**Kick-off memo: above-knee leg prosthesis, left**

Prosthetic clinics want a leg for people amputated through the thigh. Each clinic fits it to one wearer, from a plaster cast of the stump. We plan on 400 a year. The wearers walk slowly and steadily, at home and outdoors. What they fear most is a knee that gives way. Many live where nothing can be charged.

What it has to do:
- Carry a 100 kg wearer, with 100 N m at the ankle as the body rolls over the toe, and 60 N m at the knee.
- Stay straight when stood on, bend at least 110° for sitting, and bear kneeling.
- Stay on in the swing without a belt or harness.
- Weigh no more than 3 kg without the shoe.
- Work from -10 to 50 °C.

What it has to fit:
- The knee centre is 490 mm above the floor, and the stump may end as low as 80 mm above that.
- At the knee the finished leg is at most 120 mm wide. It should look and feel like a leg under a stocking.
- The foot is 250 mm long and goes into a laced size 41 shoe, whose flat insole lies 20 mm above the floor.
- Clinics stock standard modular parts, and ours must exchange with them: 30 mm tube, pyramids 16.5 mm across the top with 14° flanks on a 28 mm radius dome, and four M6 holes on a 36 mm square.

Fitting: the thigh and the foot must each tilt at least 6° every way from straight. Toe-out must adjust 8° each way from a normal 5°. The fitter should reach these and the swing settings with hand keys, shoe off and stockings rolled down, but with the leg's outer shape in place.

We are a machining and prosthetics workshop. This volume won't carry dies for metal parts, and one fitter does the final assembly by hand.

**Design reasoning**

**What the leg has to resist**

I start with three cases. Standing puts 1000 N down the shin. Rolling over the toe adds 100 N m at the ankle, which is 1000 N acting 100 mm ahead of it. The knee sees 60 N m, against its straight stop or folded under a kneeling wearer. With nothing to charge, the hip must drive the leg and geometry must keep it safe.

A load-bearing outer shell would give the leg its shape and strength in one piece, but it can't take the clinics' tube or be realigned later. I choose a 30 mm tube inside soft foam. In 6061-T6 with a 25.4 mm bore, its section modulus is about 1290 mm³, so 100 N m makes 78 MPa, plus 5 MPa from the weight. That is well below the alloy's yield of about 240 MPa.

**A knee that won't give way**

A locked hinge is safe, but the wearer then swings a stiff leg and has to release it to sit. A free single hinge is safe only if it lies well behind the weight. For a 34 mm margin its axle sits 34 mm behind the tube. With an 11 mm eye round it, the metal reaches 45 mm, and the leg's skin there is at 47 mm.

Four pivots get that margin inside the leg. From the tube's axis, at the height of the upper front pivot, they lie at (1, 0), (22, -8), (15, -74) and (-21, -72) mm, rearward and up. The lines through the front and rear pairs cross 110 mm up and 34 mm back. The straight knee turns about that point, so 1000 N on the tube's axis presses it onto its stop with 34 N m.

Head, body, rear link and two 7 mm side bars are milled from 7075-T6, since 400 sets a year won't carry forging dies. The body is 50 mm wide and the bars bring the metal to 66 mm, which leaves room for foam. The front axles and the upper rear one are hardened bearing steel in needle bearings. The lower rear axle stands still, because I want friction there.

The link turns 1.78° for each degree of the nearly straight knee (118 mm from the crossing point to its upper pivot, over its own 66 mm). It turns the opposite way to the head, so the two close at 2.78 times the knee's rate. A polyurethane bumper 20 mm below that pivot therefore takes 60 / (2.78 × 0.020) = 1.08 kN, or 5.7 MPa on its 15.5 mm seat. In full flexion two small bumpers touch at 140° and metal meets at 145°.

A spring in the knee's lower end pushes a toe on the link, 18 mm ahead of its pivot. Its 70 to 108 N give 2.2 to 3.5 N m at the straight knee (70 × 0.018 × 1.78 = 2.2). For swing damping I weigh a hydraulic cylinder against a friction brake. The cylinder follows changes of pace, but it adds mass and seals, and these wearers keep a steady pace. So the link's lower eye clamps two slit bronze bushes on the axle, through screws on disc springs that follow wear.

Kneeling puts the floor against the linkage, so a cap of sintered nylon rides on the side bars' front edges. It also keeps the stocking out of the links.

**From the tube to the floor**

A solid ankle with a cushioned heel is lighter. A hinged ankle brings the foot flat sooner after heel strike, and that moves the load ahead of the knee's turning point. For people who fear a fold, I accept the hinge's mass.

A steel rocker turns with its 10 mm pin in a titanium fork, between two 22 mm polyurethane bumpers. The hard front one stands 25 mm ahead of the pin: 100 N m makes 4 kN, or 10.5 MPa. The soft rear one stands 28 mm behind: 60 N m of heel strike makes 2.1 kN, or 5.6 MPa. At roll-over the pin holds the rocker down with 4 - 1 = 3 kN, about 19 MPa in the two bronze bushes, where greased phosphor bronze bears at least 25 at so slow a swing. Metal stops at 15° toe-down and 6° toe-up back up the bumpers.

The fork bolts to a maple keel that reaches 108 mm ahead of the pin, so the toe load still lands on wood. Two nested disc springs hold 4.6 kN under a 34 mm washer, 5.7 MPa on the maple. The toe load makes 6.2 MPa under the fork's nose, and dry maple bears about 10 across its grain. About the fork's front edge, 38 mm ahead of the bolt, the springs' pull resists 175 N m, and the toe load asks 62. If the wood dries by 0.3 mm, 3 kN and 114 N m remain. Moulded polyurethane foam makes the foot's upper, sole and soft heel wedge, and a belting strip ties the toes to the keel.

Tilt is set at two standard pyramids, each gripped by four M8 set screws. The pyramids are 42CrMo4 at 30 HRC. The neck is 12.5 mm wide, so 100 N m makes about 310 MPa there if the dome carries none of it. The notch at its root raises that by about half, and the set screws' pull adds some 60 MPa, which stays below the steel's yield of about 700 MPa. The connector between ankle and tube is grade 2 titanium, about 40% lighter than the same shape in steel. Toe-out is set at the tube, in a clamp with one M6 bolt.

**Holding the stump**

I vacuum-form the socket in polypropylene, 4 mm thick, over a model made from the cast. A laminated socket is stiffer, but it can't be reheated and eased where it rubs. A drawn sheet can't thicken its own floor, so I weld a milled base under it and get 12 mm. An aluminium plate inside and a titanium adapter outside clamp this floor with four M6 screws. Polypropylene creeps, so each screw stands on six disc springs, stacked as three nested pairs, at 1.63 kN. Across the 36 mm square, 60 N m takes only 60 / 0.036 / 2 = 830 N from each of the two on the pulled side. A conical spring washer, pressed by only 0.1 mm, would go slack as the floor settles, and a loose socket can throw the wearer. The stack is pressed by 0.68 mm, and still holds those 830 N when the floor has sunk by 0.68 × (1 - 830 / 1630) = 0.33 mm. If it creeps further, the screws have to be tightened again.

Suction replaces the belt. A one-way valve low in the wall lets air out as the stump goes in. The leg with its shoe weighs 32 N, and over about 12 000 mm² of stump that is 3 kPa. Swinging multiplies it, so the valve's thread and the plate's bosses have O-rings.

**Putting it together and setting it**

Bearings and bumpers go into the knee's head and body first. The link, complete with brake and washers, joins them on the rear axles, then come the side bars, the cap and, from below, the spring cartridge. The ankle is pinned over its bumpers and bolted to the foot through the sole. The tube is pressed into its connector, the shin's foam slides down over both, and the knee is clamped on. Holes in the foam let hex keys reach the clamp and the alignment screws. The brake's screws face rearward, just above the shin's foam. There are no cables or hoses.

**What the brief gets**

- 100 kg, 100 N m, 60 N m: met for a single load in the tube, the pyramids, the ankle's bushes and the joints at keel and socket, by the sums above. The titanium connector, fork and adapter, the tube's clamp, the knee's linkage, the socket's wall, the creep of its floor and the fatigue of the complete leg are to be tested.
- Straight under load: met in standing on the tube's axis, with 34 N m toward the stop. At heel strike, a load more than 34 mm behind that axis tends to fold the knee until the foot is flat, and the wearer's hip must hold it. Heel strike's 60 N m is 1000 N acting 60 mm behind, so this is missed: the pivots must move until their lines cross beyond that. That makes toe-off harder, and both are to be tested. The knee's stops and the spring's moment must be worked out again for the new pivots.
- Flexion of 110°: met with the present pivots, and to be checked once they have moved. The foam starts to squeeze at 125° and metal stops at 145°.
- Kneeling: to be tested, above all the nylon cap under 1000 N.
- Staying on without a belt: to be tested on the wearer.
- Mass of 3 kg: met for the stump as drawn, not shown for others. Socket 0.74, knee 1.00, tube and connector 0.30, ankle 0.43, foot 0.32 and covers 0.14 make 2.93 kg. The steel rocker is the price of the hinge. The ankle's fork and the socket's adapter are titanium 6Al-4V, which costs more: in steel they would add 0.14 kg and bring the leg to 3.07 kg. The leg as drawn leaves 70 g for whatever the knee's new pivots add, and for larger sockets and heavier foam. These have to be worked out; if they need more, metal must come off the knee.
- -10 to 50 °C: to be tested. Polypropylene loses toughness and the bumpers stiffen in the cold.
- Knee centre at 490 mm: met. The stump's end pad tops out 75 mm above it in the normal setting and below 78 mm at full tilt, against 80.
- Knee width of 120 mm: met, about 103 mm with stockings. Whether it looks and feels like a leg is for wearers to judge on the first ones.
- Foot and shoe: met, 249 mm long, with its sole at 20 mm.
- Standard pyramid: met, 16.5 mm across the top with 14° flanks on a 28 mm radius dome.
- Standard tube: partly missed. The knee's clamp takes any 30 mm tube with a bore of at least 25 mm, which the spring cartridge needs. The connector is pressed on, so a new tube comes with its own, as the clinics' tube adapters do. Do clinics stock narrower bores? If so, the spring cartridge must be slimmer.
- Four-hole pattern: partly missed. The holes match, and the plate's bosses end 1 mm inside the socket's floor, three times what the springs let it creep, so a plain flat adapter needs no seats bored for them. But the disc springs need flat seats 14 mm wide under the screws' heads. An adapter with countersunk holes has none, so it mustn't be used as things stand. Are there such adapters in the clinics' stock? Then the springs need seat rings that fill the countersinks.
- Tilt and toe-out: met, 7° each way from straight at both pyramids, of which the socket normally uses 5° for flexion, against 6°, and 10° each way at the tube against 8°.
- Settings with the outer shape on: partly missed. Alignment and brake can be reached, but the spring's adjuster needs the knee off the tube. It must be led out beside the brake's screws; how has to be worked out.
- No dies, one fitter: the first is met, since the metal parts we make are milled, turned or wound. Final assembly by one person's hands has to be tried.

Other trade-offs stay. The link almost stops turning near 60° of flexion, so spring and brake fade in mid-swing, and a fast walker would need another knee. The brake loses force as its bushes wear and has to be reset. Someone who puts full weight on the brim's edge alone would bring a 9 mm floor close to what polypropylene bears for long. So the socket's floor is 12 mm thick: (9/12)² leaves 56% of the bending stress, and the end pad stays below 78 mm.

**A knee that may still fold**

The moved pivots, with the stops and the spring's moment that go with them, the spring's adjuster within reach, and the slimmer cartridge and seat rings that clinics may need, aren't in the model that follows. The pivots hold up release: until they have moved, the wearer can fall.

design.py (build123d, millimetres) builds the pieces and their assembly, and ends with product, the parts list, where each made piece names the folder of its shop programs. Its other words: bodies: what moves as one, the first standing still; joins: how the copies of a body hold; joints: a tree, each at 0 in the pose drawn; after: joints that move first; holds_by: the pair that keeps a setting, or hand, or load; flexible: thin and springy; stops: copies that meet at the end of a range; loops: pins that close a linkage; followers: pushed along until they touch; springs: their two ends; order: each copy with the way it comes from, and how far; show: about six seconds of the product at work; stands: false if it is held, hung or bolted down; slings: cloth or cord fast to two bodies; bends: pressed aside as the other moves; in_place: wound, tied or threaded where it sits; carries: the load of its use; yearly: how many are made in a year; spec: the ratings, loads, sizes and flows of such a product. Part 1 of 3:

FILE: design.py
"""Modular above-knee leg prosthesis, left: suction socket, four-bar knee, tube, single-axis ankle, cushion-heel foot
foam covers, stockings and sneaker. The toe points to -x, the outer side is -y, and the tube stands on the z axis."""
import math
from functools import cache

from build123d import *


# ---------------------------------------------------------------- alignment
KNEE_Z, ANKLE_Z = 490, 86  # upper front pivot of the knee and ankle pin
TOE_OUT, SOCKET_FLEXION = 5, 5
KNEE_FLEXION, TOE_DOWN, TOE_UP = 145, 15, 6  # where metal stops back the bumpers
ALIGNMENT, PYRAMID_TURN, TUBE_TURN = 7, 3, 10  # what the fitter can set at each pyramid and at the tube's clamp
CLEARANCE = {4: 4.5, 5: 5.5, 6: 6.6, 10: 11}  # holes for metric screws
LEAD_IN, RELIEF = 0.4, 0.8  # chamfer at a bore's mouth, and depth of a fine thread's relief

# ---------------------------------------------------------------- skin
# Rows: height, front, rear, outer side, inner side, fullness (2 is an ellipse), how much wider the front is than the rear,
# and how far the front swings inward.
FOOT_ROWS = [(26, -177, 72, -43, 41, 2.5, 0.09, 13), (34, -175, 71, -42, 40, 2.4, 0.08, 13), (41, -165, 70, -39, 37, 2.3, 0.03, 12),
             (47, -141, 69, -36, 34, 2.3, -0.02, 8), (53, -108, 68, -34, 33, 2.2, -0.05, 4), (61, -79, 66, -33, 32, 2.3, -0.04, 1),
             (73, -58, 63, -32, 32, 2.4, -0.02), (88, -46, 57, -31, 31, 2.4), (104, -42, 50, -31, 31, 2.3)]
SHIN_ROWS = [(120, -39, 41, -31, 31, 2.2), (140, -37, 35, -31, 31, 2.2), (160, -37, 32, -30, 30, 2.1), (185, -37, 32, -30, 32, 2.1),
             (215, -38, 38, -33, 37, 2.1), (250, -40, 48, -40, 42, 2.1), (285, -42, 57, -46, 46, 2.1), (320, -45, 63, -50, 48, 2.1),
             (350, -47, 64, -52, 50, 2.1), (380, -49, 56, -48, 48, 2.2), (405, -50, 48, -45, 45, 2.3), (425, -51, 45, -44, 45, 2.3),
             (445, -54, 42, -43, 47, 2.3), (470, -56, 43, -42, 48, 2.3)]
THIGH_ROWS = [(488, -62, 47, -47, 54, 2.3), (503, -68, 43, -46, 54, 2.3), (520, -73, 41, -46, 55, 2.3), (537, -73, 42, -48, 57, 2.2),
              (560, -73, 47, -53, 58, 2.2), (590, -74, 52, -59, 60, 2.2), (620, -74, 57, -64, 61, 2.1), (650, -74, 62, -69, 62, 2.1),
              (680, -73, 68, -74, 63, 2.1), (710, -73, 75, -79, 64, 2.1), (750, -73, 84, -86, 65, 2.1)]
SOLE_ROWS = [(19, -170, 65, -36, 34, 2.5, 0.09, 13), (22, -174, 69, -40, 38, 2.5, 0.09, 13), (25, -176, 71, -42, 40, 2.5, 0.09, 13),
             (30, -177, 72, -43, 41, 2.5, 0.09, 13)]
SOCKET_ROWS = [(0, -29, 29, -29, 29, 5), (4, -30.5, 30.5, -30.5, 30.5, 4.8), (12, -33.5, 33, -33.5, 33.5, 4.2),
               (25, -38.5, 36.5, -38.5, 38, 3.5), (60, -50, 44, -50, 48, 2.8), (120, -62, 55, -63, 55, 2.2), (170, -68, 65, -73, 58, 2.1),
               (200, -72, 72, -79, 61, 2.1), (235, -75, 80, -87, 64, 2.1), (260, -78, 85, -92, 66, 2.1), (275, -79, 90, -96, 68, 2.1),
               (290, -81, 95, -100, 80, 2.1, 0.02), (305, -83, 99, -105, 90, 2.1, 0.03), (320, -85, 102, -108, 93, 2.1, 0.03),
               (350, -88, 105, -112, 96, 2.1, 0.03), (410, -92, 109, -116, 100, 2.1, 0.03)]
BAND_ROWS = [(186, -75, 74, -81, 65, 2.1), (190, -78, 77, -84, 68, 2.1), (199, -80, 79, -86, 70, 2.1), (210, -78, 79, -86, 68, 2.1),
             (221, -77, 80, -87, 66, 2.1)]
ROUND = 32  # points on a section
KNIT = 0.6  # thickness of a stocking
COVER_TOP, WELT_TOP, WELT, WELT_RIBS = 194, 229, 1.2, 72  # heights along the socket
STRAP_W, STRAP_TOP, STRAP_ANGLE = 20, 288, -34
THIGH_COVER_END = 486  # the ridge above the knee
SHIN_COVER_END = 106
SHIN_COVER_TOP = [(90, 400), (36, 400), (2, 440, 8), (-26, 404), (-90, 404)]  # clears the fold, the brake's key and the cap
HEM_Z, HEM_SLANT, HEM_LAP = 370, -12, 20
SOCK_END, SOCK_SLANT = 70, 14
KNEE_NOTCH = [(4, 470), (90, 470), (90, 578), (40, 542, 36)]  # behind the knee, clear of the links
KNEE_ROOM = [(476, -56, 37, -40, 45, 2.7), (530, -56, 35, -39, 42, 2.6), (580, -53, 28, -38, 39, 2.6)]
SHIN_ROOM = [(352, -31, 33, -29, 29, 2.4), (395, -43, 37, -38, 38, 2.6), (425, -46, 38, -39, 40, 2.8), (490, -50, 39, -40, 42, 2.8)]
COVER_BORE, COVER_MOUTH, COVER_WAIST, ANKLE_ROOM_D, COVER_GRIP = 32, 56, 168, 54, 0.8
FOAM_DENSITY = {"Foot upper": 0.35, "Foot sole": 0.5, "Heel wedge": 0.2,
                "Shin cover": 0.04, "Thigh cover": 0.04}  # of the polyurethane, in g/cm3
VALVE_HOLE, KEY_HOLE, PUNCH_D, PUNCH_L = 50, 14, 6, 60  # ways through the foam for fingers and hex keys

# ---------------------------------------------------------------- socket
SOCKET_WALL, FLOOR_R = 4, 4
BASE_W, BASE_R, BASE_T, BASE_RIM, BASE_EDGE = 68, 17, 8, 2, 4  # a welded dish thickens the floor, which a draw can't
FLOOR_T = BASE_T + SOCKET_WALL
BRIM_CENTRE = (0, -14)
BRIM = [(0, 309), (45, 306), (90, 305), (130, 310), (158, 317), (183, 327), (203, 341), (217, 361), (228, 380), (238, 392), (250, 396),
        (262, 390), (274, 378), (288, 360), (301, 340), (318, 323),
        (338, 312)]  # angle from the rear, height
FLARE = [(0, 13), (35, 18), (65, 12), (95, 3), (130, 2), (160, 3), (205, 4), (240, 3), (275, 1), (320, 1),
         (340, 5)]  # angle, and how far the brim turns out
FLARE_H = 26  # the flare widens into the seat for the ischium, behind on the inner side
BRIM_R, BRIM_ARC, BRIM_GIRTH = SOCKET_WALL / 2, 65, 4.2  # the edge's round: radius, angle to each side, girth to its tangent's end
HOLE_SQUARE = 36  # four-hole prosthetic adapter, M6
PLATE_W, PLATE_T, PLATE_R, PAD_W, PAD_T, PAD_R = 50, 5, 10, 57, 10, 16
BOSS_D, BOSS_HOLE, BOSS_GAP = 9, 9.2, 1  # the plate's bosses end inside the floor, whose creep never brings them onto the adapter
BOSS_L = FLOOR_T - BOSS_GAP
SEAL_D, SEAL_ROOM = 11.4, 4  # squeezes an O-ring 9 x 1.5 on its boss by a fifth; suction draws it up against the shoulder
ADAPTER_W, ADAPTER_D, ADAPTER_T, SCREW_POCKET = 54, 69, 4.5, 14.3
SOCKET_SPRING, SOCKET_DISCS = (7.2, 14, 0.8), 6  # DIN 2093 A14: bore, outside, thickness; so many under each screw, in nested pairs
SOCKET_SPRING_H = 0.875  # pressed from 1.1 high, a pair gives 1.6 kN; the stack still holds 830 N when the floor has sunk by 0.33
SOCKET_STACK = SOCKET_DISCS // 2 * (SOCKET_SPRING_H + SOCKET_SPRING[2])
VALVE_X, VALVE_Z, VALVE_SPIGOT, VALVE_PLUG, VALVE_PITCH = -6, 46, 22, 16, 1.5
VALVE_FLANGE, VALVE_FLANGE_T, VALVE_NECK, VALVE_TOP, VALVE_HEAD, VALVE_HEAD_T = 28, 2, 23, 6, 20, 5
O_RING_BORE, O_RING_GROOVE, O_RING_LAND, O_RING_ROOM = 17.2, 14, 1.2, 2.6  # squeezes an O-ring 14 x 2 by a fifth
O_RING_MOUTH, O_RING_LEAD_IN = 18.4, 1.7  # 20 degrees, to ISO 3601-2
VALVE_L = VALVE_TOP + SOCKET_WALL
VENT_D, VENT_R, VALVE_BORE, VALVE_WEB, FLAP_D, FLAP_STEM, FLAP_ROOM, FLAP_SEAT = 1.5, 3.5, 10, 2, 11, 2, 13, 2.5

# ---------------------------------------------------------------- pyramid and receiver, from the centre of the dome's sphere
DOME_R, DOME_BASE = 28, 18
PYRAMID_D, PYRAMID_NECK, PYRAMID_TOP, PYRAMID_W, FLANK = 19, 28.5, 38.5, 16.5, 14  # standard prosthetic pyramid
NECK_R = 2.3  # rounds the root of each flank, which every step loads
CUP_R, RECEIVER_BORE, RECEIVER_D, RECEIVER_CONE, RECEIVER_TOP = 18, 30.5, 49, 37, 41  # standard pyramid receiver
CONNECTOR_BORE, CONNECTOR_D = 28.5, 52  # thicker in titanium: 220 MPa at the holes with the screws tight
SET_SCREW_Z, SET_SCREW_TIP, SET_SCREW_PITCH = 34, 6.8, 1.25  # M8
SET_SCREW_L, LONG_SCREW_L = 18, 20  # at ankle and socket: over five turns stay in the thread at full tilt
RECEIVER_END = math.sqrt(DOME_R ** 2 - CUP_R ** 2)
DOME_FOOT_R = math.sqrt(DOME_R ** 2 - DOME_BASE ** 2)

# ---------------------------------------------------------------- knee, from the tube's axis at the height of the upper front pivot
UPPER_FRONT, UPPER_REAR, LOWER_REAR, LOWER_FRONT = (1, 0), (22, -8), (15, -74), (-21, -72)
KNEE_W, LINK_W, BAR_T, WASHER_T, WASHER_SUNK, END_PLAY = 50, 21, 7, 1, 0.5, 0.1
WASHER_D, SMALL_WASHER_D, WASHER_PRESS = 18, 16, 0.15
WASHER_Y = LINK_W / 2 - WASHER_SUNK
SLOT_W = 2 * (WASHER_Y + WASHER_T + END_PLAY)
BAR_Y = KNEE_W / 2 + WASHER_T + END_PLAY
AXLE_D, UPPER_AXLE_D, BEARING_D, REAR_BEARING_D, BEARING_W, BUSH_D = 10, 8, 14, 12, 10, 12  # HK1010, HK0810
RUNNING, BEARING_PRESS, CORD_PRESS = 0.03, 0.04, 0.5  # play of an axle; oversize of a drawn cup in light metal, and of a bumper
BAR_SEAT, COUNTERSINK, BEARING_SUNK, REAR_BEARING_Y = 2.5, 11.2, 0.5, 13  # a stepped mandrel sets the cups' depth
FRONT_SEAT, REAR_SEAT = BEARING_D - BEARING_PRESS, REAR_BEARING_D - BEARING_PRESS
FRONT_AXLE_L = 2 * (BAR_Y + BAR_SEAT)
SPACER_L, SPACER_BORE = KNEE_W - 2 * (BEARING_W + BEARING_SUNK) - 0.2, AXLE_D + 0.5
UPPER_AXLE_L, AXLE_TAP = 48, 10
AXLE_NECK_D, AXLE_NECK_W, AXLE_NECK_R = 7, 5, 2  # the neck's straight floor, and the radius at each of its ends
CAP_D, CAP_T, CAP_RECESS, RING_GROOVE, RING_GROOVE_W, RING_T, AXLE_LOCK_Y = 16, 1.5, 3.6, 16.8, 1.1, 1, 16  # DIN 472 groove
LOWER_AXLE_L = KNEE_W - 2 * CAP_RECESS - 0.2
PYRAMID_X, HEAD_TOP, HEAD_SLOT_X, TAIL_ROOT = -17, DOME_BASE, 12, -20
SHANK_W, SHANK_L, SHANK_R, SHANK_PLAY = 16, 24, 4.5, 0.02  # the pyramid's oblong shank keys it to the head: 120 MPa at 50 N m of twist
SHANK_END, SHANK_SEAT, SHANK_TAP, BOLT_SEAT, BOLT_POCKET = 9, 8.5, 14, 2, 19  # the thread ends well below the neck
STOP_Z, STOP_D, STOP_L, STOP_PLATE_T, STOP_FLOOR = -28, 15.5, 6, 2, 20.5
BUMPER_D, BUMPER_Y, BUMPER_Z, BUMPER_SUNK, BUMPER_L = 5, 7, 10, 6, 7  # flexion bumpers, which touch at 140 degrees
BULGE_D, BULGE_L = 7, 2.5  # room for them to be pressed flush
ANVIL_Z, ANVIL_R = (5, 16), 4  # the stretch of the slot's floor that lands on the link's back at full flexion
BRAKE_Z, BRAKE_Y, BRAKE_SEAT, BRAKE_POCKET, BRAKE_SLIT, BRAKE_SLIT_X = -85, 4.7, 20, 8.3, 1, 17  # swing brake
BRAKE_SPRING, BRAKE_DISCS = (4.2, 8, 0.4), 5  # DIN 2093 A8: bore, outside, thickness; so many in series under each screw
BRAKE_SPRING_H, BRAKE_SPRING_FREE = 0.5, 0.6  # 147 N a screw, with half of the stack's 1 mm left
RELIEF_X, RELIEF_W, RELIEF_Z, LEAF_T = 20, 3.5, (-72.3, -59), 2.2  # a slot leaves the brake's jaw hanging on a leaf
BUSH_SLIT_ANGLE = 18  # above the level, to the rear: the bushes' slits lie at the slot's mouth, where nothing bears
LINK_EYE_R, LUG_FRONT, LUG_END = 9, 9.5, -90.5
LUG_BACK = RELIEF_X + RELIEF_W + LEAF_T
TOE_NOSE = (-3, -78, 4)  # bears on the spring rod
# Outlines run anticlockwise round circles (x, z, radius); a negative radius is a hollow.
HEAD_FRONT = PYRAMID_X - KNEE_W / 2 - 1
HEAD_OUTLINE = [(HEAD_FRONT, HEAD_TOP, 0), (HEAD_FRONT, 13, 0), (-21, -17, -14), (7, -32, 4.5), (11, -32, 4.5),
                (23, -26, -6.5), (*UPPER_REAR, 11), (12, HEAD_TOP - 8, 8)]
LINK_OUTLINE = [(*UPPER_REAR, LINK_EYE_R), (-6, -37, -20), (-4, -58, -12), TOE_NOSE, (6, -83.5, -3.4), (LUG_FRONT + 1, LUG_END + 1, 1),
                (LUG_BACK - 1, LUG_END + 1, 1), (LUG_BACK + 20, -57, -20)]  # the anvil closes it
BAR_OUTLINE = [(*UPPER_FRONT, 11), (10, -30, 34), (-50, -48, -26), (*LOWER_FRONT, 11), (3, -56, 4), (17, -28, -18)]
BAR_HOLES, SHIELD_SCREW = [(-12, -39, 8), (-11, -54, 12)], (-13, -27)
SHIELD_FRONT = [(-72, -40, 4.5), (-60, -44.5, 5.5), (-45, -48, 6), (-25, -50.5, 6.5), (-5, -51, 11.5), (6, -51, 12),
                (18, -50, 13)]  # knee cap: height, front, wall; thickest at the top, where the floor meets it
SHIELD_SIDE = [(-70, 14, 0), (-70, -69, 0), (-39, -63, 6), (-12.5, -29, 7), (-12, 8, 6)]
SHIELD_T, SHIELD_FULLNESS, SHIELD_SINK = 3, 3.2, 9.2  # its flaps over the side bars
NOSE_ROOM = 1.3  # between its wall and the head's nose
SHIELD_Y = BAR_Y + BAR_T + SHIELD_T
BODY_END, RING_TOP, WAIST_TOP, TUBE_STOP, SLOT_FLOOR, SLOT_FRONT, SLOT_R = -130, -114, -97, -100, -93, -11.5, 4.5
RING_D, WAIST_D, TUBE_LEAD_IN = 42, 38, 0.8
BODY_OUTLINE = [(*LOWER_FRONT, 12), (-RING_D / 2, WAIST_TOP, 0), (RING_D / 2, WAIST_TOP, 0), (*LOWER_REAR, 12), (-3, -52, -12)]
RING_OUTLINE = [(0, 0, RING_D / 2), (23, -18.5, -6.5), (26, -9, 3), (26, 9, 3), (23, 18.5, -6.5)]
CLAMP_X, CLAMP_Z, CLAMP_SEAT, CLAMP_POCKET = 22, -122, 10, 11.2  # M6
SLIT_W, SLIT_SAW, SLIT_END = 1.5, 63, (39, -126)

# ---------------------------------------------------------------- spring cartridge
HOUSING_THREAD, HOUSING_D, HOUSING_FLANGE, HOUSING_BORE, HOUSING_FLOOR, HOUSING_END = 22, 21, 24.5, 17, -146, -159  # M22 x 1
HOUSING_FLATS, FLATS_L = 18, 6
HOUSING_MOUTH, MOUTH_L, ROD_LEAD_IN = 19, 2, 0.5  # funnel the rod's head into the housing when the link drags it aside
ADJUSTER_D, ADJUSTER_L = 8, 20  # drawn backed off; its head seats on the housing after 7 mm, 2.3 mm before the rod could meet its guide
SEAT_T, SEAT_FLOOR, SEAT_VENT, GUIDE_D, GUIDE_L, SEAT_GROOVE, SEAT_GROOVE_W = 10, 4, 2.5, 11, 29, 13.7, 3
ROD_D, ROD_L, ROD_HEAD_D, ROD_HEAD_T, WEAR_D, WEAR_T, WEAR_SUNK, ROD_STROKE = 6, 35, 16, 4, 12, 2.5, 1.5, 10.7
SPRING_D, SPRING_WIRE, SPRING_COILS, SPRING_FREE = 16, 2, 11, 62  # 5.4 N/mm: 70 to 108 N, or 2.2 to 3.5 N m on the straight knee
WEAR_TOP = TOE_NOSE[1] - TOE_NOSE[2]
SPRING_TOP = WEAR_TOP - WEAR_T + WEAR_SUNK - ROD_HEAD_T
SPRING_END = HOUSING_FLOOR + SEAT_T

# ---------------------------------------------------------------- tube and ankle
TUBE_D, TUBE_BORE, TUBE_PLAY = 30, 25.4, 0.02  # 30 mm prosthetic tube
CONNECTOR_WEB, CONNECTOR_TOP, SLEEVE_D, TUBE_PRESS = 43, 78, 34.5, 0.07  # the fit's 14 MPa exceed the 8 that 100 N m take off it
TUBE_END = ANKLE_Z + CONNECTOR_WEB
TUBE_L = KNEE_Z + TUBE_STOP - TUBE_END
PIN_D, PIN_L, ANKLE_BUSH_D, ANKLE_FLANGE_D, ANKLE_FLANGE_T = 10, 35, 13, 18, 1
UNDERCUT_W, UNDERCUT_DEPTH = 0.8, 0.2  # under a bush's flange, so that it seats flat
ROCKER_LUG_W, ROCKER_UNDER, FORK_W, FORK_FLOOR, FORK_END = 16, 13, 34, -13, -18  # from the pin, on which the dome is centred
SPIGOT_D, SPIGOT_L, SPIGOT_HOLE, SPIGOT_GAP = 16, 12, 17, 1.5  # holds the thread, and ends clear inside the keel: the bolt clamps wood
PEGS, PEG_D, PEG_L = (-30, 23), 11, 10  # key the fork to the keel: 9 MPa at 50 N m of twist
PIN_SEAT, PEG_R = PIN_D - 0.03, PEG_D / 2 - 0.05
FORK_SLOT = ROCKER_LUG_W + 2 * (ANKLE_FLANGE_T + END_PLAY)
EAR_T = (FORK_W - FORK_SLOT) / 2
TOE_BUMPER, HEEL_BUMPER, BUMPER_SEAT, SEAT_RIM = (-25, 22), (28, 22), 1.5, 1.5  # x and diameter
TOE_SQUEEZE, HEEL_SQUEEZE = 0.1, 0.8  # the soft bumper holds the rocker on the hard one
HEEL_END = (HEEL_BUMPER[0], 0, HEEL_BUMPER[1] / 2 + SEAT_RIM)
ROCKER_PLAN = [(TOE_BUMPER[0], 0, TOE_BUMPER[1] / 2), (0, 0, DOME_FOOT_R + 0.5), HEEL_END, (0, 0, DOME_FOOT_R + 0.5)]
NOSE_X, NOSE_W, NOSE_R = -21, 42, 17  # the fork's nose is as wide as the keel allows: 6.2 MPa on the wood at 100 N m and 1000 N
FORK_PLAN = [(NOSE_X, NOSE_W / 2 - NOSE_R, NOSE_R), (NOSE_X, NOSE_R - NOSE_W / 2, NOSE_R), (14, -12, 6), HEEL_END, (14, 12, 6)]
EAR_R, EAR_FOOT_X, EAR_FILLET = 10.5, 17.5, 4.5
FORK_SIDE = [(0, 0, EAR_R), (-EAR_FOOT_X, FORK_FLOOR + EAR_FILLET, -EAR_FILLET), (-45, FORK_FLOOR, 0), (-45, FORK_END, 0), (45, FORK_END, 0),
             (45, FORK_FLOOR, 0), (EAR_FOOT_X, FORK_FLOOR + EAR_FILLET, -EAR_FILLET)]
STOP_FLAT_X, STOP_TOE_X, STOP_TOE_R = 5, 9, 2  # under an overload, two flats under the rocker meet the fork's floor

# ---------------------------------------------------------------- foot
INSOLE_Z, SOLE_TOP, FOOT_TOP = 20, 28, 100
KEEL_W, KEEL_TOP, KEEL_BACK = 44, ANKLE_Z + FORK_END, 42
HEEL_START, HEEL_NOSE, HEEL_SLOPE = 22, (29.2, SOLE_TOP, 7), 23  # the heel wedge begins with a round nose
KEEL_WEB, FOOT_BOLT_POCKET = 20, 35
FOOT_BOLT_SEAT = KEEL_TOP - KEEL_WEB
FOOT_WASHER_D, FOOT_WASHER_T = 34, 3
FOOT_SPRING, FOOT_DISCS = (10.2, 28, 1.25), 2  # disc springs, nested: bore, outside, thickness
FOOT_SPRING_H = 1.55  # pressed from 2.25 high, they give 4.6 kN, and still 3 kN when the wood has dried by 0.3
FOOT_SPRING_SEAT = FOOT_BOLT_SEAT - FOOT_WASHER_T
FOOT_BOLT_HEAD = FOOT_SPRING_SEAT - FOOT_SPRING_H - (FOOT_DISCS - 1) * FOOT_SPRING[2]
STRIP_FRONT, STRIP_BACK, STRIP_W, STRIP_T = -160, -58, 40, 3
STRIP_SCREWS, STRIP_HOLE, PILOT_D, PILOT_L = [(-69, 9), (-69, -9)], 3.2, 2.1, 14
ANKLE_WELL = [(KEEL_TOP - 1, -38.5, 43, -23.5, 23.5, 2.6, 0.1), (85, -38.8, 45, -25, 25, 2.6, 0.05), (FOOT_TOP + 2, -39.1, 46, -26, 26, 2.6)]

# ---------------------------------------------------------------- sneaker
SHOE_ROWS = [(INSOLE_Z, -182, 76, -47, 45, 2.5, 0.09, 13), (36, -183, 77, -47, 45, 2.5, 0.09, 13), (45, -180, 77, -45, 42, 2.4, 0.04, 13),
             (52, -168, 76, -43, 39, 2.3, 0, 11), (58, -144, 75, -41, 38, 2.2, -0.05, 7), (63, -113, 75, -40, 38, 2.2, -0.07, 4),
             (70, -89, 75, -39, 38, 2.3, -0.03, 2), (82, -67, 76, -39, 38, 2.3, 0.07), (98, -55, 78, -38, 38, 2.4, 0.1),
             (118, -50, 80, -37, 37, 2.4, 0.12), (148, -49, 82, -37, 37, 2.4, 0.12)]
CUPSOLE_ROWS = [(0, -184, 84, -53, 47, 3, 0.09, 15), (6, -187, 86, -55, 49, 2.9, 0.09, 15), (18, -188, 84, -53, 49, 2.8, 0.09, 15),
                (30, -187, 82, -52, 48, 2.7, 0.09, 14), (42, -185, 79, -49, 47, 2.6, 0.09, 14)]
LEATHER, OVERLAY, EYESTAY_T, LACE_W, LACE_T, LACE_MIDDLE = 2.5, 1, 0.7, 10, 2.4, 1
TOE_SPRING = [(-200, 12), (-186, 6), (-168, 2), (-140, 0)]
OUTSOLE_TOP = [(-200, 23), (-180, 16), (-160, 12), (-126, 11), (-116, 7), (20, 7), (34, 12), (95, 13)]
MIDSOLE_TOP = [(-200, 40), (-178, 35), (-160, 32), (-125, 29), (-80, 29), (-55, 31), (-30, 38), (-20, 34), (43, 35), (95, 38)]
SOLE_WINDOW = [(-104, 12), (-96, 11), (-52, 17), (-22, 22), (-21, 27), (-30, 32), (-54, 25), (-90, 22)]
SOLE_NOTCHES, SOLE_RIBS = (-106, 7), range(-14, 58, 5)
COLLAR_LINE = [(-60, 84), (-46, 94), (-35, 106), (-27, 113), (-19, 113), (5, 95), (22, 81), (40, 76), (60, 78), (95, 90)]
THROAT = [(-101, 0, 9), (-30, -22, 8), (-30, 22, 8)]
EYESTAY = [(-110, -15, 18), (-96, -33, 0), (-96, 33, 0), (-110, 15, 18)]
TONGUE_ROOT, TONGUE_PAD, LINING_RIM = -112, 4, 2
STITCH_IN, STITCH_W, STITCH_DEPTH = 2, 0.6, 0.4  # a seam runs this far inside a patch's edge
HEEL_TAB_W, HEEL_TAB_Z, HEEL_TAB_T, PAD_SWELL = 14, (70, 86), 1.2, 2.5
TONGUE_FRONT = [(-26, 48, 0), (27, 48, 0), (11, 126, 15), (-11, 122, 16)]
TOE_CAP = [(-200, 51), (-170, 51), (-152, 52), (-138, 52), (-124, 47), (-112, 50), (-100, 49), (-89, 39), (-79, 27)]
HEEL_COUNTER = [(-6, 28), (0, 36), (17, 41), (39, 43), (47, 54), (56, 59), (95, 60)]
COLLAR_PAD = [(10, 72), (22, 63), (37, 62), (48, 65), (95, 68), (95, 100), (40, 90), (24, 79)]
COLLAR_STRAP = [(4, 96), (-24, 73), (-11, 62), (23, 80)]
PIPING = [(-92, 54, 5), (-80, 46, 6), (-21, 47, 6), (-15, 56, 6), (-35, 68, 6)]
SIDE_PANEL = [(-83, 54, 3), (-77, 50, 3), (-27, 52, 3), (-25, 56, 3), (-37, 64, 3)]
QUARTER_SEAM, EYELET_SEAM = [(-45, 86), (-10, 61), (17, 41)], [(-29, 76), (-4, 97), (-20, 109)]
PANEL_DOTS = [(-74, 53), (-62, 54), (-52, 58), (-44, 55), (-37, 59)]
VAMP_HOLES = [(-132, 5), (-140, 9), (-134, 15), (-142, 19), (-135, 24), (-138, 0)]
LOOPS = [(-90, 26), (-70, 27), (-52, 27)]
FIRST_EYELET, TOP_EYELETS, KNOT = (-108, 24), [(-31, 89), (-22, 98)], (-72, 0, 106)
BOW = [((-2, 0, 1), [(-73, 3, 104), (-75, 16, 103), (-74, 30, 106), (-70, 36, 113), (-68, 24, 117), (-71, 3, 109)]),
       ((-2, -1, 2), [(-73, -3, 104), (-74, -16, 98), (-69, -30, 93), (-60, -36, 96), (-59, -24, 104), (-70, -3, 109)]),
       ((1, 0, 0), [(-75, -2, 103), (-79, -9, 95), (-79, -16, 87), (-77, -22, 82)]),
       ((1, 0, 0), [(-75, 2, 103), (-79, 10, 95), (-82, 17, 87), (-82, 21, 81)])]  # the way each run lies flat, and its points

# ---------------------------------------------------------------- places
FOOT = Rot(0, 0, TOE_OUT)
ANKLE = FOOT * Pos(0, 0, ANKLE_Z)
KNEE = Pos(0, 0, KNEE_Z)
ADAPTER = KNEE * Pos(PYRAMID_X, 0, 0) * Rot(0, SOCKET_FLEXION, 0)
SOCKET = ADAPTER * Pos(0, 0, RECEIVER_TOP + ADAPTER_T)
SIDES = (1, -1)
QUARTERS = (0, 90, 180, 270)
SQUARE = [(a * HOLE_SQUARE / 2, b * HOLE_SQUARE / 2) for a, b in ((1, 1), (-1, 1), (-1, -1), (1, -1))]
X, Y, Z = Vector(1, 0, 0), Vector(0, 1, 0), Vector(0, 0, 1)


def sin(degrees):
    return math.sin(math.radians(degrees))


def cos(degrees):
    return math.cos(math.radians(degrees))


def tan(degrees):
    return math.tan(math.radians(degrees))


# ================================================================ sketches and lofts
def belt(circles, plane=Plane.XZ):
    """The face inside an outline that runs round the circles on their common tangents."""
    circles = [(Vector(c[0], c[1]), c[2] if len(c) > 2 else 0) for c in circles]
    pairs = list(zip(circles, circles[1:] + circles[:1]))
    normals = [math.atan2((b - a).Y, (b - a).X) - math.acos((r - s) / (b - a).length) for (a, r), (b, s) in pairs]
    at = lambda centre, r, angle: centre + Vector(math.cos(angle), math.sin(angle)) * r
    edges = []
    for ((a, r), (b, s)), here, then in zip(pairs, normals, normals[1:] + normals[:1]):
        edges.append(Edge.make_line(at(a, r, here), at(b, s, here)))
        if s:
            sweep = math.copysign((math.copysign(1, s) * (then - here)) % math.tau, s)
            edges.append(Edge.make_three_point_arc(at(b, s, here), at(b, s, here + sweep / 2), at(b, s, then)))
    return plane * Face(Wire(edges))


def grown(circles, by):
    return [(a, b, r + by) for a, b, r in circles]


def square(width, r):
    return [(a * (width / 2 - r), b * (width / 2 - r), r) for a, b in ((1, 1), (-1, 1), (-1, -1), (1, -1))]


def half_section(points):
    """Half of a round piece's section, (radius, z); a third number is the radius of an arc that ends at that point."""
    edges = []
    for a, b in zip(points, points[1:] + points[:1]):
        p, q = Vector(a[0], 0, a[1]), Vector(b[0], 0, b[1])
        edges.append(Edge.make_three_point_arc(p, (p + q).normalized() * b[2], q) if len(b) > 2 else Edge.make_line(p, q))
    return Face(Wire(edges))


def hole(at, along, *steps, lead=0.0):
    """The room of a stepped hole that starts at a point: (diameter, depth) for each step, and a lead-in at the mouth."""
    points, start = [(0, 0), (steps[0][0] / 2 + lead, 0)], lead
    for d, depth in steps:
        points += [(d / 2, start)] * bool(start) + [(d / 2, depth)]
        start = depth
    return Plane(at, z_dir=along) * Solid.revolve(half_section(points + [(0, start)]), 360, Axis.Z)


def cross_bore(pivot, d, width):
    """A bore along y through a piece of that width, with a lead-in at both mouths."""
    r, h = d / 2, width / 2
    section = half_section([(0, -h), (r + LEAD_IN, -h), (r, LEAD_IN - h), (r, h - LEAD_IN), (r + LEAD_IN, h), (0, h)])
    return Plane((pivot[0], 0, pivot[1]), z_dir=Y) * Solid.revolve(section, 360, Axis.Z)


def block(x0, x1, y0, y1, z0, z1):
    return Solid.make_box(x1 - x0, y1 - y0, z1 - z0, Plane((x0, y0, z0)))


def slab(z0, z1):
    return block(-300, 300, -300, 300, z0, z1)


def across(outline, y0=-100, y1=100):
    """The prism along y of an outline in the side view."""
    return Solid.extrude(belt(outline, Plane.XZ.offset(-y0)), Y * (y1 - y0))


def under(line, floor=-10):
    """All that lies below a flowing line in the side view."""
    points = [Vector(x, -100, z) for x, z in line]
    corners = [points[-1], Vector(points[-1].X, -100, floor), Vector(points[0].X, -100, floor), points[0]]
    return Solid.extrude(Face(Wire([Edge.make_spline(points), *map(Edge.make_line, corners, corners[1:])])), Y * 200)


def even(rows, step):
    """Rows at even steps, on curves that pass through the given ones and never overshoot them."""
    rows = [(*row, 0, 0)[:8] for row in rows]
    spans = [math.hypot(b[0] - a[0], max(abs(v - u) for u, v in zip(a[1:5], b[1:5]))) for a, b in zip(rows, rows[1:])]
    rates = [[(v - u) / h for u, v in zip(a, b)] for a, b, h in zip(rows, rows[1:], spans)]
    slopes = [rates[0], *([2 * p * q / (p + q) if p * q > 0 else 0 for p, q in zip(a, b)] for a, b in zip(rates, rates[1:])), rates[-1]]
    out, count = [], round(sum(spans) / step)
    for i in range(count + 1):
        s, k = i * sum(spans) / count, 0
        while k < len(spans) - 1 and s > spans[k]:
            s, k = s - spans[k], k + 1
        t, h = s / spans[k], spans[k]
        out.append(tuple((1 + 2 * t) * (1 - t) ** 2 * a + t * (1 - t) ** 2 * h * p + t * t * (3 - 2 * t) * b + t * t * (t - 1) * h * q
                         for a, b, p, q in zip(rows[k], rows[k + 1], slopes[k], slopes[k + 1])))
    return tuple(out)


def spot(row, angle):
    z, x0, x1, y0, y1, n, egg, swing = row
    r = (abs(cos(angle)) ** n + abs(sin(angle)) ** n) ** (-1 / n)
    c, s = r * cos(angle), r * sin(angle)
    return Vector((x0 + x1 + (x1 - x0) * c) / 2, (y0 + y1 + (y1 - y0) * s * (1 - egg * c)) / 2 + swing * ((1 - c) / 2) ** 4, z)


def rings(rows, out=0.0, point=spot, count=ROUND):
    """Points round each row, on the surface that lies so far outside the rows' own."""
    grid = [[point(row, 360 * j / count) for j in range(count)] for row in rows]
    moved = []
    for k, ring in enumerate(grid):
        below, above = grid[max(k - 1, 0)], grid[min(k + 1, len(grid) - 1)]
        normals = [(ring[(j + 1) % count] - ring[j - 1]).cross(above[j] - below[j]).normalized() for j in range(count)]
        lift = out * sum(n.Z for n in normals) / count
        moved.append([p + Vector(n.X, n.Y) * ((out - n.Z * lift) / (1 - n.Z ** 2)) + Z * lift for p, n in zip(ring, normals)])
    return moved


def hoop(ring):
    half = len(ring) // 2
    way = lambda j: (8 * (ring[j + 1] - ring[j - 1]) - (ring[j + 2] - ring[j - 2])) / 12
    return Wire([Edge.make_spline((ring + ring)[j:j + half + 1], [way(j), way(half - j)], parameters=list(range(half + 1)), scale=False)
                 for j in (0, half)])


@cache
def body(rows, out=0.0, z0=-math.inf, z1=math.inf, point=spot):
    """The smooth solid through the rows between two heights, swollen or shrunk by a wall."""
    return Solid.make_loft([hoop(ring) for row, ring in zip(rows, rings(rows, out, point)) if z0 <= row[0] <= z1])


def meets(solid, start, along):
    """The plane that touches a solid where a line from outside first meets it."""
    hits = [(p, face.normal_at(p)) for face in solid.faces() for p, _ in face.find_intersection_points(Axis(start, along))]
    point, normal = min(hits, key=lambda hit: hit[0].dot(along))
    return Plane(point, x_dir=X - normal * normal.X, z_dir=normal)


LEG = even(FOOT_ROWS + SHIN_ROWS + THIGH_ROWS, 10)
STUMP = even(SOCKET_ROWS, 7)
LAST = even(SHOE_ROWS, 8)
CUPSOLE = even(CUPSOLE_ROWS, 5)


# ================================================================ socket
def round_the_brim(table, angle):
    """The value at an angle, on a smooth closed curve through a table of angles and values."""
    table = [(a + turn, value) for turn in (-360, 0, 360) for a, value in table]
    k = next(k for k, (a, _) in enumerate(table) if a > angle)
    (a, p), (b, q) = table[k - 1:k + 1]
    start, end = ((table[j + 1][1] - table[j - 1][1]) / (table[j + 1][0] - table[j - 1][0]) * (b - a) for j in (k - 1, k))
    t = (angle - a) / (b - a)
    return (1 - t) ** 2 * ((1 + 2 * t) * p + t * start) + t * t * ((3 - 2 * t) * q + (t - 1) * end)


def flared(row, angle):
    """A point of the socket's wall, which turns outward as it nears the brim."""
    point = spot(row, angle)
    radial = (point - Vector(*BRIM_CENTRE, point.Z)).normalized()
    bearing = math.degrees(math.atan2(radial.Y, radial.X))
    t = min(max((point.Z - round_the_brim(BRIM, bearing)) / FLARE_H + 1, 0), 2)
    return point + radial * round_the_brim(FLARE, bearing) * (t * t if t < 1 else 2 - (2 - t) ** 2)


def socket_skin(out=0.0):
    return body(STUMP, out, point=flared)


@cache
def brim_planes():
    """Round the brim, on the middle of the wall: z points out of the wall, and y up along it."""
    rays = [(Vector(*BRIM_CENTRE, round_the_brim(BRIM, a)), Vector(cos(a), sin(a))) for a in range(90, 450, 8)]
    wall = [meets(socket_skin(-SOCKET_WALL / 2), centre + radial * 200, -radial) for centre, radial in rays]
    chords = [after.origin - before.origin for before, after in zip(wall[-1:] + wall, wall[1:] + wall[:1])]
    return [Plane(at.origin, x_dir=chord - at.z_dir * chord.dot(at.z_dir), z_dir=at.z_dir) for at, chord in zip(wall, chords)]


def brim_edge(girth):
    """A line along the brim, so far round its edge from the crest: inward if negative. Outside, the round ends before it overhangs."""
    points = []
    for plane in brim_planes():
        overhang = math.degrees(math.atan2(plane.y_dir.Z, -plane.z_dir.Z)) - 5
        angle = min(math.degrees(abs(girth) / BRIM_R), BRIM_ARC, overhang if girth > 0 else 90)
        tangent = abs(girth) - BRIM_R * math.radians(angle)
        up, out = BRIM_R * (cos(angle) - 1) - tangent * sin(angle), BRIM_R * sin(angle) + tangent * cos(angle)
        points.append(plane.from_local_coords((0, up, math.copysign(out, girth))))
    return Edge.make_spline(points, periodic=True, parameters=list(range(len(points) + 1)))


def brim_face():
    return Shell.make_loft([Wire([brim_edge(BRIM_GIRTH * k / 6)]) for k in range(-6, 7)]).face()


@cache
def stump_model(out=0.0):
    """The room for the stump with its rounded floor, swollen by a wall."""
    with BuildPart() as model:
        add(socket_skin(out - SOCKET_WALL))
        add(slab(FLOOR_T - out, 420), mode=Mode.INTERSECT)
        fillet(model.faces().sort_by(Axis.Z)[0].edges(), FLOOR_R + out)
    return model.part.solid()


@cache
def valve_plane():
    """On the socket's inner side, low down, where air gathers"""
    return meets(socket_skin(), (VALVE_X, 200, VALVE_Z), -Y)


def make_socket():
    """The brim turns outward and its edge is fully rounded, since it bears on bare skin."""
    with BuildPart() as socket:
        add(stump_model(SOCKET_WALL))
        add(stump_model(), mode=Mode.SUBTRACT)
        split(bisect_by=brim_face(), keep=Keep.TOP)
        add([hole((x, y, 0), Z, (BOSS_HOLE, FLOOR_T + 0.5)) for x, y in SQUARE], mode=Mode.SUBTRACT)
        add(hole(valve_plane().offset(2).origin, -valve_plane().z_dir, (VALVE_SPIGOT, 10)), mode=Mode.SUBTRACT)
    return socket.part


def make_socket_base():
    """Of the socket's own plastic, and hot-plate welded to its end over the whole dish: a floor of 12 mm that reaches out under the wall."""
    with BuildPart() as base:
        extrude(belt(square(BASE_W, BASE_R), Plane.XY), amount=BASE_T + BASE_RIM, dir=Z)
        chamfer(base.edges().group_by(Axis.Z)[0], BASE_EDGE)
        add(stump_model(SOCKET_WALL), mode=Mode.SUBTRACT)
        add([hole((x, y, -1), Z, (SEAL_D, SEAL_ROOM + 1), (BOSS_HOLE, FLOOR_T)) for x, y in SQUARE], mode=Mode.SUBTRACT)
    return base.part


def make_socket_plate():
    """Four sprung screws clamp the floor between it and the adapter, at 4 MPa. Friction takes the twist, and the screws back it up;
    the middle thread takes the rod that lowers the plate into the socket."""
    with BuildPart() as plate:
        extrude(belt(square(PLATE_W, PLATE_R), Plane.XY), amount=PLATE_T)
        with Locations(*SQUARE):
            Cylinder(BOSS_D / 2, BOSS_L, align=(Align.CENTER, Align.CENTER, Align.MAX))
        chamfer(plate.edges().group_by(Axis.Z)[0], LEAD_IN)
        with Locations(*SQUARE, (0, 0)):
            Hole(3)
    return plate.part


def make_end_pad():
    """Closed-cell foam: cushions the stump's end and shuts the plate's tapped holes."""
    with BuildPart() as pad:
        extrude(belt(square(PAD_W, PAD_R), Plane.XY), amount=PAD_T)
    return pad.part


def valve_seat_section():
    """From the flange's underside."""
    r, bore, end, floor = VALVE_SPIGOT / 2 - 0.05, VALVE_PLUG / 2, -SOCKET_WALL, VALVE_TOP - O_RING_LAND - O_RING_ROOM
    return [(bore, end), (r, end), (r, 0), (VALVE_FLANGE / 2, 0), (VALVE_FLANGE / 2, VALVE_FLANGE_T),
            (VALVE_NECK / 2, VALVE_TOP), (O_RING_MOUTH / 2, VALVE_TOP), (O_RING_BORE / 2, VALVE_TOP - O_RING_LEAD_IN),
            (O_RING_BORE / 2, floor), (bore, floor)]


def make_valve_seat():
    """Of the socket's own plastic: its flange is hot-air welded to the wall all round, so it neither leaks nor turns."""
    with BuildPart() as seat:
        revolve(half_section(valve_seat_section()), Axis.Z)
    return seat.part


def valve_body_section():
    """From the head's underside; the O-ring's groove is also the thread's relief."""
    r, land, groove, low = VALVE_PLUG / 2, O_RING_BORE / 2 - 0.1, O_RING_GROOVE / 2, -O_RING_LAND - O_RING_ROOM
    return [(VALVE_BORE / 2, -VALVE_L), (r - 1, -VALVE_L), (r, 1 - VALVE_L), (r, low), (groove, low), (groove, -O_RING_LAND), (land, -O_RING_LAND),
            (land, 0), (VALVE_HEAD / 2, 0), (VALVE_HEAD / 2, VALVE_HEAD_T - 0.5), (VALVE_HEAD / 2 - 0.5, VALVE_HEAD_T),
            (FLAP_ROOM / 2, VALVE_HEAD_T), (FLAP_ROOM / 2, FLAP_SEAT), (FLAP_STEM / 2, FLAP_SEAT), (FLAP_STEM / 2, FLAP_SEAT - VALVE_WEB),
            (VALVE_BORE / 2, FLAP_SEAT - VALVE_WEB)]


def make_valve_body():
    """The wearer unscrews it by its knurled head to take the leg off."""
    with BuildPart() as valve:
        revolve(half_section(valve_body_section()), Axis.Z)
        with PolarLocations(VENT_R, 4):
            Hole(VENT_D / 2)
    return valve.part


def make_valve_flap():
    """Umbrella valve: lets air out of the socket, and none in."""
    with BuildPart() as flap:
        barb = [(0, -4.5), (0.6, -4.5), (1.5, -2.5), (1.5, -VALVE_WEB), (FLAP_STEM / 2, -VALVE_WEB)]
        revolve(half_section([*barb, (FLAP_STEM / 2, 0), (FLAP_D / 2, 0), (FLAP_D / 2, 0.4), (0, 1.4)]), Axis.Z)
    return flap.part


# ================================================================ pyramids and receivers
def dome_z(r):
    return math.sqrt(DOME_R ** 2 - r ** 2)


def receiver_section(bore, d):
    """Cup and cone of a receiver, from its bore round to its widest place."""
    end_r = d / 2 - (RECEIVER_CONE - RECEIVER_END) * tan(FLANK)
    return [(bore / 2, dome_z(bore / 2)), (CUP_R, RECEIVER_END, DOME_R), (end_r, RECEIVER_END), (d / 2, RECEIVER_CONE)]


def set_screw_plane(quarter):
    """Where a set screw's tip meets the flank of an upright pyramid; z points out along the screw."""
    r = PYRAMID_W / 2 - (PYRAMID_TOP - SET_SCREW_Z) * tan(FLANK)
    return Plane(Rot(0, 0, quarter) * Pos(r, 0, SET_SCREW_Z) * Rot(0, 90 + FLANK, 0))


def set_screw_place(quarter, tilt=0, length=SET_SCREW_L):
    """A set screw in its receiver, driven home on a pyramid against which the receiver is tilted about y."""
    screw = set_screw_plane(quarter)
    flank = Plane(Rot(0, -tilt, 0) * screw.location)
    lean = screw.z_dir.dot(flank.z_dir)
    back = ((flank.origin - screw.origin).dot(flank.z_dir) + SET_SCREW_TIP / 2 * math.sqrt(max(1 - lean ** 2, 0))) / lean
    return screw.location * Pos(0, 0, back + length)


def set_screw_holes():
    return [hole(set_screw_plane(q).offset(3).origin, set_screw_plane(q).z_dir, (8, 16)) for q in QUARTERS]


def flank_cuts():
    """What the four flanks take from a pyramid's round blank: each runs in a radius into a shoulder that is square to it."""
    neck = PYRAMID_W / 2 - (PYRAMID_TOP - PYRAMID_NECK) * tan(FLANK)
    cut = Pos(neck, 0, PYRAMID_NECK) * Rot(0, FLANK, 0) * across([(NECK_R, NECK_R, NECK_R), (10, 0), (10, 15), (0, 15)], -15, 15)
    return [cut.rotate(Axis.Z, q) for q in QUARTERS]


def adapter_section():
    top = RECEIVER_TOP + ADAPTER_T
    return receiver_section(RECEIVER_BORE, RECEIVER_D) + [(RECEIVER_D / 2, RECEIVER_TOP), (ADAPTER_D / 2, RECEIVER_TOP), (ADAPTER_D / 2, top),
                                                          (RECEIVER_BORE / 2, top)]

def make_socket_adapter():
    with BuildPart() as adapter:
        revolve(half_section(adapter_section()), Axis.Z)
        Box(ADAPTER_W, ADAPTER_W, 100, mode=Mode.INTERSECT)
        add([hole((x, y, 0), Z, (SCREW_POCKET, RECEIVER_TOP), (CLEARANCE[6], 50)) for x, y in SQUARE], mode=Mode.SUBTRACT)
        add(set_screw_holes(), mode=Mode.SUBTRACT)
    return adapter.part


def pyramid_section():
    r = PYRAMID_D / 2
    return [(0, DOME_BASE), (DOME_FOOT_R, DOME_BASE), (r, dome_z(r), DOME_R), (r, PYRAMID_TOP - 0.5), (r - 0.5, PYRAMID_TOP), (0, PYRAMID_TOP)]


def shank_outline(by=0.0):
    return [(a * (SHANK_W / 2 - SHANK_R), b * (SHANK_L / 2 - SHANK_R), SHANK_R + by) for a, b in ((1, 1), (-1, 1), (-1, -1), (1, -1))]


def make_pyramid():
    """One piece with its dome, so that the set screws take nothing off the bolt's preload."""
    with BuildPart() as pyramid:
        revolve(half_section(pyramid_section()), Axis.Z)
        extrude(belt(shank_outline(-SHANK_PLAY), Plane.XY.offset(SHANK_END)), amount=DOME_BASE - SHANK_END, dir=Z)
        chamfer(pyramid.edges().group_by(Axis.Z)[0], LEAD_IN)
        add(flank_cuts(), mode=Mode.SUBTRACT)
        add(hole(Z * SHANK_END, Z, (10, SHANK_TAP), (8.5, SHANK_TAP + 2.5)), mode=Mode.SUBTRACT)
    return pyramid.part


def connector_section():
    r, bore = SLEEVE_D / 2, (TUBE_D - TUBE_PLAY - TUBE_PRESS) / 2
    return receiver_section(CONNECTOR_BORE, CONNECTOR_D) + [
        (r, CONNECTOR_WEB + 3), (r, CONNECTOR_TOP - 0.5), (r - 0.5, CONNECTOR_TOP), (bore + 0.4, CONNECTOR_TOP), (bore, CONNECTOR_TOP - 1.2),
        (bore, CONNECTOR_WEB), (TUBE_BORE / 2, CONNECTOR_WEB), (TUBE_BORE / 2, RECEIVER_TOP), (CONNECTOR_BORE / 2, RECEIVER_TOP)]


def make_tube_connector():
    with BuildPart() as connector:
        revolve(half_section(connector_section()), Axis.Z)
        add(set_screw_holes(), mode=Mode.SUBTRACT)
    return connector.part


def sleeve_section(d, bore, length, edge=0.5, start=0.0):
    """A plain round piece with both outer edges chamfered."""
    return [(bore / 2, start), (d / 2 - edge, start), (d / 2, start + edge), (d / 2, start + length - edge), (d / 2 - edge, start + length),
            (bore / 2, start + length)]


def tube_section():
    return sleeve_section(TUBE_D - TUBE_PLAY, TUBE_BORE, TUBE_L, 0.7)


def make_tube():
    with BuildPart() as tube:
        revolve(half_section(tube_section()), Axis.Z)
    return tube.part


# ================================================================ knee
def bar_swing(flexion):
    """How far the side bars have leaned back when the knee is bent so far."""
    a, b, c, d = (complex(*p) for p in (UPPER_FRONT, UPPER_REAR, LOWER_REAR, LOWER_FRONT))
    centre = c - (b - a) * complex(cos(flexion), -sin(flexion)) - d
    opening = math.acos((abs(a - d) ** 2 + abs(centre) ** 2 - abs(b - c) ** 2) / (2 * abs(a - d) * abs(centre)))
    return math.degrees(math.atan2((a - d).imag, (a - d).real) - math.atan2(centre.imag, centre.real) - opening)


def link_outline():
    """The anvil on its back lies where the floor of the head's slot comes to at full flexion: the stop for kneeling, 47 MPa at 60 N m."""
    a, b, c, d = (complex(*p) for p in (UPPER_FRONT, UPPER_REAR, LOWER_REAR, LOWER_FRONT))
    head, bars = (complex(cos(angle), -sin(angle)) for angle in (KNEE_FLEXION, bar_swing(KNEE_FLEXION)))
    link = (d + (a - d) * bars + (b - a) * head - c) / (b - c)
    anvil = [b + (complex(HEAD_SLOT_X + ANVIL_R, z) - b) * head / link for z in ANVIL_Z[::-1]]
    return LINK_OUTLINE + [(p.real, p.imag, ANVIL_R) for p in anvil]


def make_knee_head():
    with BuildPart() as head:
        extrude(belt(HEAD_OUTLINE), amount=KNEE_W / 2, both=True)
        add(block(-50, PYRAMID_X, -30, 30, -40, 20) - hole((PYRAMID_X, 0, -50), Z, (KNEE_W, 80)), mode=Mode.SUBTRACT)
        add(cross_bore(UPPER_FRONT, FRONT_SEAT, KNEE_W), mode=Mode.SUBTRACT)
        add(cross_bore(UPPER_REAR, REAR_SEAT, KNEE_W), mode=Mode.SUBTRACT)
        add(block(HEAD_SLOT_X, 40, -SLOT_W / 2, SLOT_W / 2, -40, 20), mode=Mode.SUBTRACT)
        add([block(-30, 40, y, y + KNEE_W, -40, TAIL_ROOT) for y in (SLOT_W / 2, -SLOT_W / 2 - KNEE_W)], mode=Mode.SUBTRACT)
        extrude(belt(shank_outline(), Plane((PYRAMID_X, 0, SHANK_SEAT))), amount=HEAD_TOP, dir=Z, mode=Mode.SUBTRACT)
        add(hole((PYRAMID_X, 0, -40), Z, (BOLT_POCKET, 40 + BOLT_SEAT), (CLEARANCE[10], 40 + HEAD_TOP)), mode=Mode.SUBTRACT)
        add([hole((HEAD_SLOT_X, side * BUMPER_Y, BUMPER_Z), -X, (BULGE_D, BULGE_L), (BUMPER_D, BUMPER_SUNK)) for side in SIDES], mode=Mode.SUBTRACT)
    return head.part


LINK_EYES = [(UPPER_REAR, UPPER_AXLE_D, SMALL_WASHER_D - WASHER_PRESS), (LOWER_REAR, BUSH_D, WASHER_D - WASHER_PRESS)]  # pivot, bore, washers' seats


def brake_relief():
    return [(RELIEF_X + RELIEF_W / 2, z, RELIEF_W / 2) for z in RELIEF_Z]


def make_rear_link():
    """The thrust washers sit in its faces and go in with it. The stiff front of the lower eye hooks two thirds round the bushes and
    carries the wearer; the rest is the swing brake's jaw, which gives on its leaf and follows their wear."""
    with BuildPart() as link:
        extrude(belt(link_outline()), amount=LINK_W / 2, both=True)
        for (x, z), bore, seat in LINK_EYES:
            add([hole((x, side * WASHER_Y, z), side * Y, (seat, WASHER_T)) for side in SIDES], mode=Mode.SUBTRACT)
            add(cross_bore((x, z), bore, 2 * WASHER_Y), mode=Mode.SUBTRACT)
        add(hole((UPPER_REAR[0], 0, UPPER_REAR[1]), X, (5, 15)), mode=Mode.SUBTRACT)
        add(hole((0, 0, STOP_Z), X, (STOP_D, STOP_FLOOR), (10, 45)), mode=Mode.SUBTRACT)
        add([hole((LUG_FRONT - 2, side * BRAKE_Y, BRAKE_Z), X, (4, BRAKE_SLIT_X - LUG_FRONT + 2), (CLEARANCE[4], BRAKE_SEAT - LUG_FRONT + 2),
                  (BRAKE_POCKET, 25)) for side in SIDES], mode=Mode.SUBTRACT)
        add(block(BRAKE_SLIT_X - BRAKE_SLIT / 2, BRAKE_SLIT_X + BRAKE_SLIT / 2, -15, 15, -95, LOWER_REAR[1]), mode=Mode.SUBTRACT)
        extrude(belt(brake_relief()), amount=LINK_W, both=True, mode=Mode.SUBTRACT)
    return link.part


def friction_bush_section():
    return sleeve_section(BUSH_D, AXLE_D, WASHER_Y, 0.3)


def make_friction_bush():
    """Slit open, so that the link's eye can close it on the axle."""
    with BuildPart() as bush:
        revolve(half_section(friction_bush_section()), Axis.Z)
        add(block(0, BUSH_D, -BRAKE_SLIT / 2, BRAKE_SLIT / 2, -1, LINK_W), mode=Mode.SUBTRACT)
    return bush.part


def make_outer_side_bar():
    """Its inner face lies at y = 0."""
    with BuildPart() as bar:
        extrude(belt(BAR_OUTLINE), amount=BAR_T, dir=-Y)
        add([hole((x, 0, z), -Y, (d, BAR_T)) for x, z, d in [*BAR_HOLES, (*SHIELD_SCREW, 4)]], mode=Mode.SUBTRACT)
        add([hole((x, 0, z), -Y, (AXLE_D, BAR_SEAT), lead=LEAD_IN) for x, z in (UPPER_FRONT, LOWER_FRONT)], mode=Mode.SUBTRACT)
        with Locations(Plane.XZ.offset(BAR_T)), Locations(UPPER_FRONT, LOWER_FRONT):
            CounterSinkHole(CLEARANCE[5] / 2, COUNTERSINK / 2, counter_sink_angle=90)
    return bar.part


def make_inner_side_bar():
    with BuildPart() as bar:
        add(make_outer_side_bar())
        mirror(about=Plane.XZ, mode=Mode.REPLACE)
    return bar.part


def make_knee_cap():
    """Rides on the side bars, whose front edges take a kneeling wearer's weight; it fills the stocking and keeps it out of the linkage."""
    x, z = SHIELD_SCREW
    rows = even([(height, front, 2 * x - front, -SHIELD_Y, SHIELD_Y, SHIELD_FULLNESS) for height, front, _ in SHIELD_FRONT], 8)
    room = even([(height, front + wall, 2 * x - front - wall, -BAR_Y - BAR_T, BAR_Y + BAR_T, SHIELD_FULLNESS) for height, front, wall in SHIELD_FRONT], 8)
    nose_room = across(grown(HEAD_OUTLINE, NOSE_ROOM)).intersect(hole((PYRAMID_X, 0, 0), Z, (KNEE_W + 2 * NOSE_ROOM, HEAD_TOP)))[0]
    with BuildPart() as cap:
        add(body(rows))
        add(across(SHIELD_SIDE), mode=Mode.INTERSECT)
        for hollow in (body(room), nose_room):
            add(hollow.intersect(block(-100, 100, -BAR_Y, BAR_Y, -100, 100))[0], mode=Mode.SUBTRACT)
        add(across(BAR_OUTLINE, -BAR_Y - BAR_T, BAR_Y + BAR_T), mode=Mode.SUBTRACT)
        add([hole((x, side * (SHIELD_Y + 1), z), -side * Y, (CLEARANCE[4], 2 * SHIELD_T), lead=1 + (SHIELD_SINK - CLEARANCE[4]) / 2)
             for side in SIDES], mode=Mode.SUBTRACT)
    return cap.part


def body_slot():
    side = SLOT_W / 2 - SLOT_R
    return [(SLOT_FRONT + SLOT_R, side, SLOT_R), (SLOT_FRONT + SLOT_R, -side, SLOT_R), (40, -SLOT_W / 2, 0), (40, SLOT_W / 2, 0)]


def make_knee_body():
    x, z = LOWER_REAR
    with BuildPart() as knee:
        extrude(belt(BODY_OUTLINE), amount=KNEE_W / 2, both=True)
        with Locations((0, 0, (RING_TOP + WAIST_TOP) / 2)):
            Cylinder(WAIST_D / 2, WAIST_TOP - RING_TOP)
        extrude(belt(RING_OUTLINE, Plane.XY.offset(BODY_END)), amount=RING_TOP - BODY_END, dir=Z)
        extrude(belt(body_slot(), Plane.XY.offset(SLOT_FLOOR)), amount=40, dir=Z, mode=Mode.SUBTRACT)
        add(hole(Z * BODY_END, Z, (TUBE_D, TUBE_STOP - BODY_END), (HOUSING_THREAD, SLOT_FLOOR - BODY_END), lead=TUBE_LEAD_IN), mode=Mode.SUBTRACT)
        add(cross_bore(LOWER_FRONT, FRONT_SEAT, KNEE_W), mode=Mode.SUBTRACT)
        for side in SIDES:
            add(hole((x, side * KNEE_W / 2, z), -side * Y, (CAP_D, CAP_RECESS), (AXLE_D, KNEE_W / 2)), mode=Mode.SUBTRACT)
            add(hole((x, side * (KNEE_W / 2 - CAP_RECESS + CAP_T), z), side * Y, (RING_GROOVE, RING_GROOVE_W)), mode=Mode.SUBTRACT)
            add(hole((x, side * AXLE_LOCK_Y, z), X, (5, 15)), mode=Mode.SUBTRACT)
        add(hole((CLAMP_X, 20, CLAMP_Z), -Y, (CLAMP_POCKET, 20 - CLAMP_SEAT), (CLEARANCE[6], 20), (6, 36)), mode=Mode.SUBTRACT)
        extrude(belt([(*SLIT_END, SLIT_SAW / 2), (SLIT_END[0], -170, SLIT_SAW / 2)]), amount=SLIT_W / 2, both=True, mode=Mode.SUBTRACT)
    return knee.part


def axle_section(d, length):
    return sleeve_section(d - RUNNING, 0, length, 0.6, -length / 2)
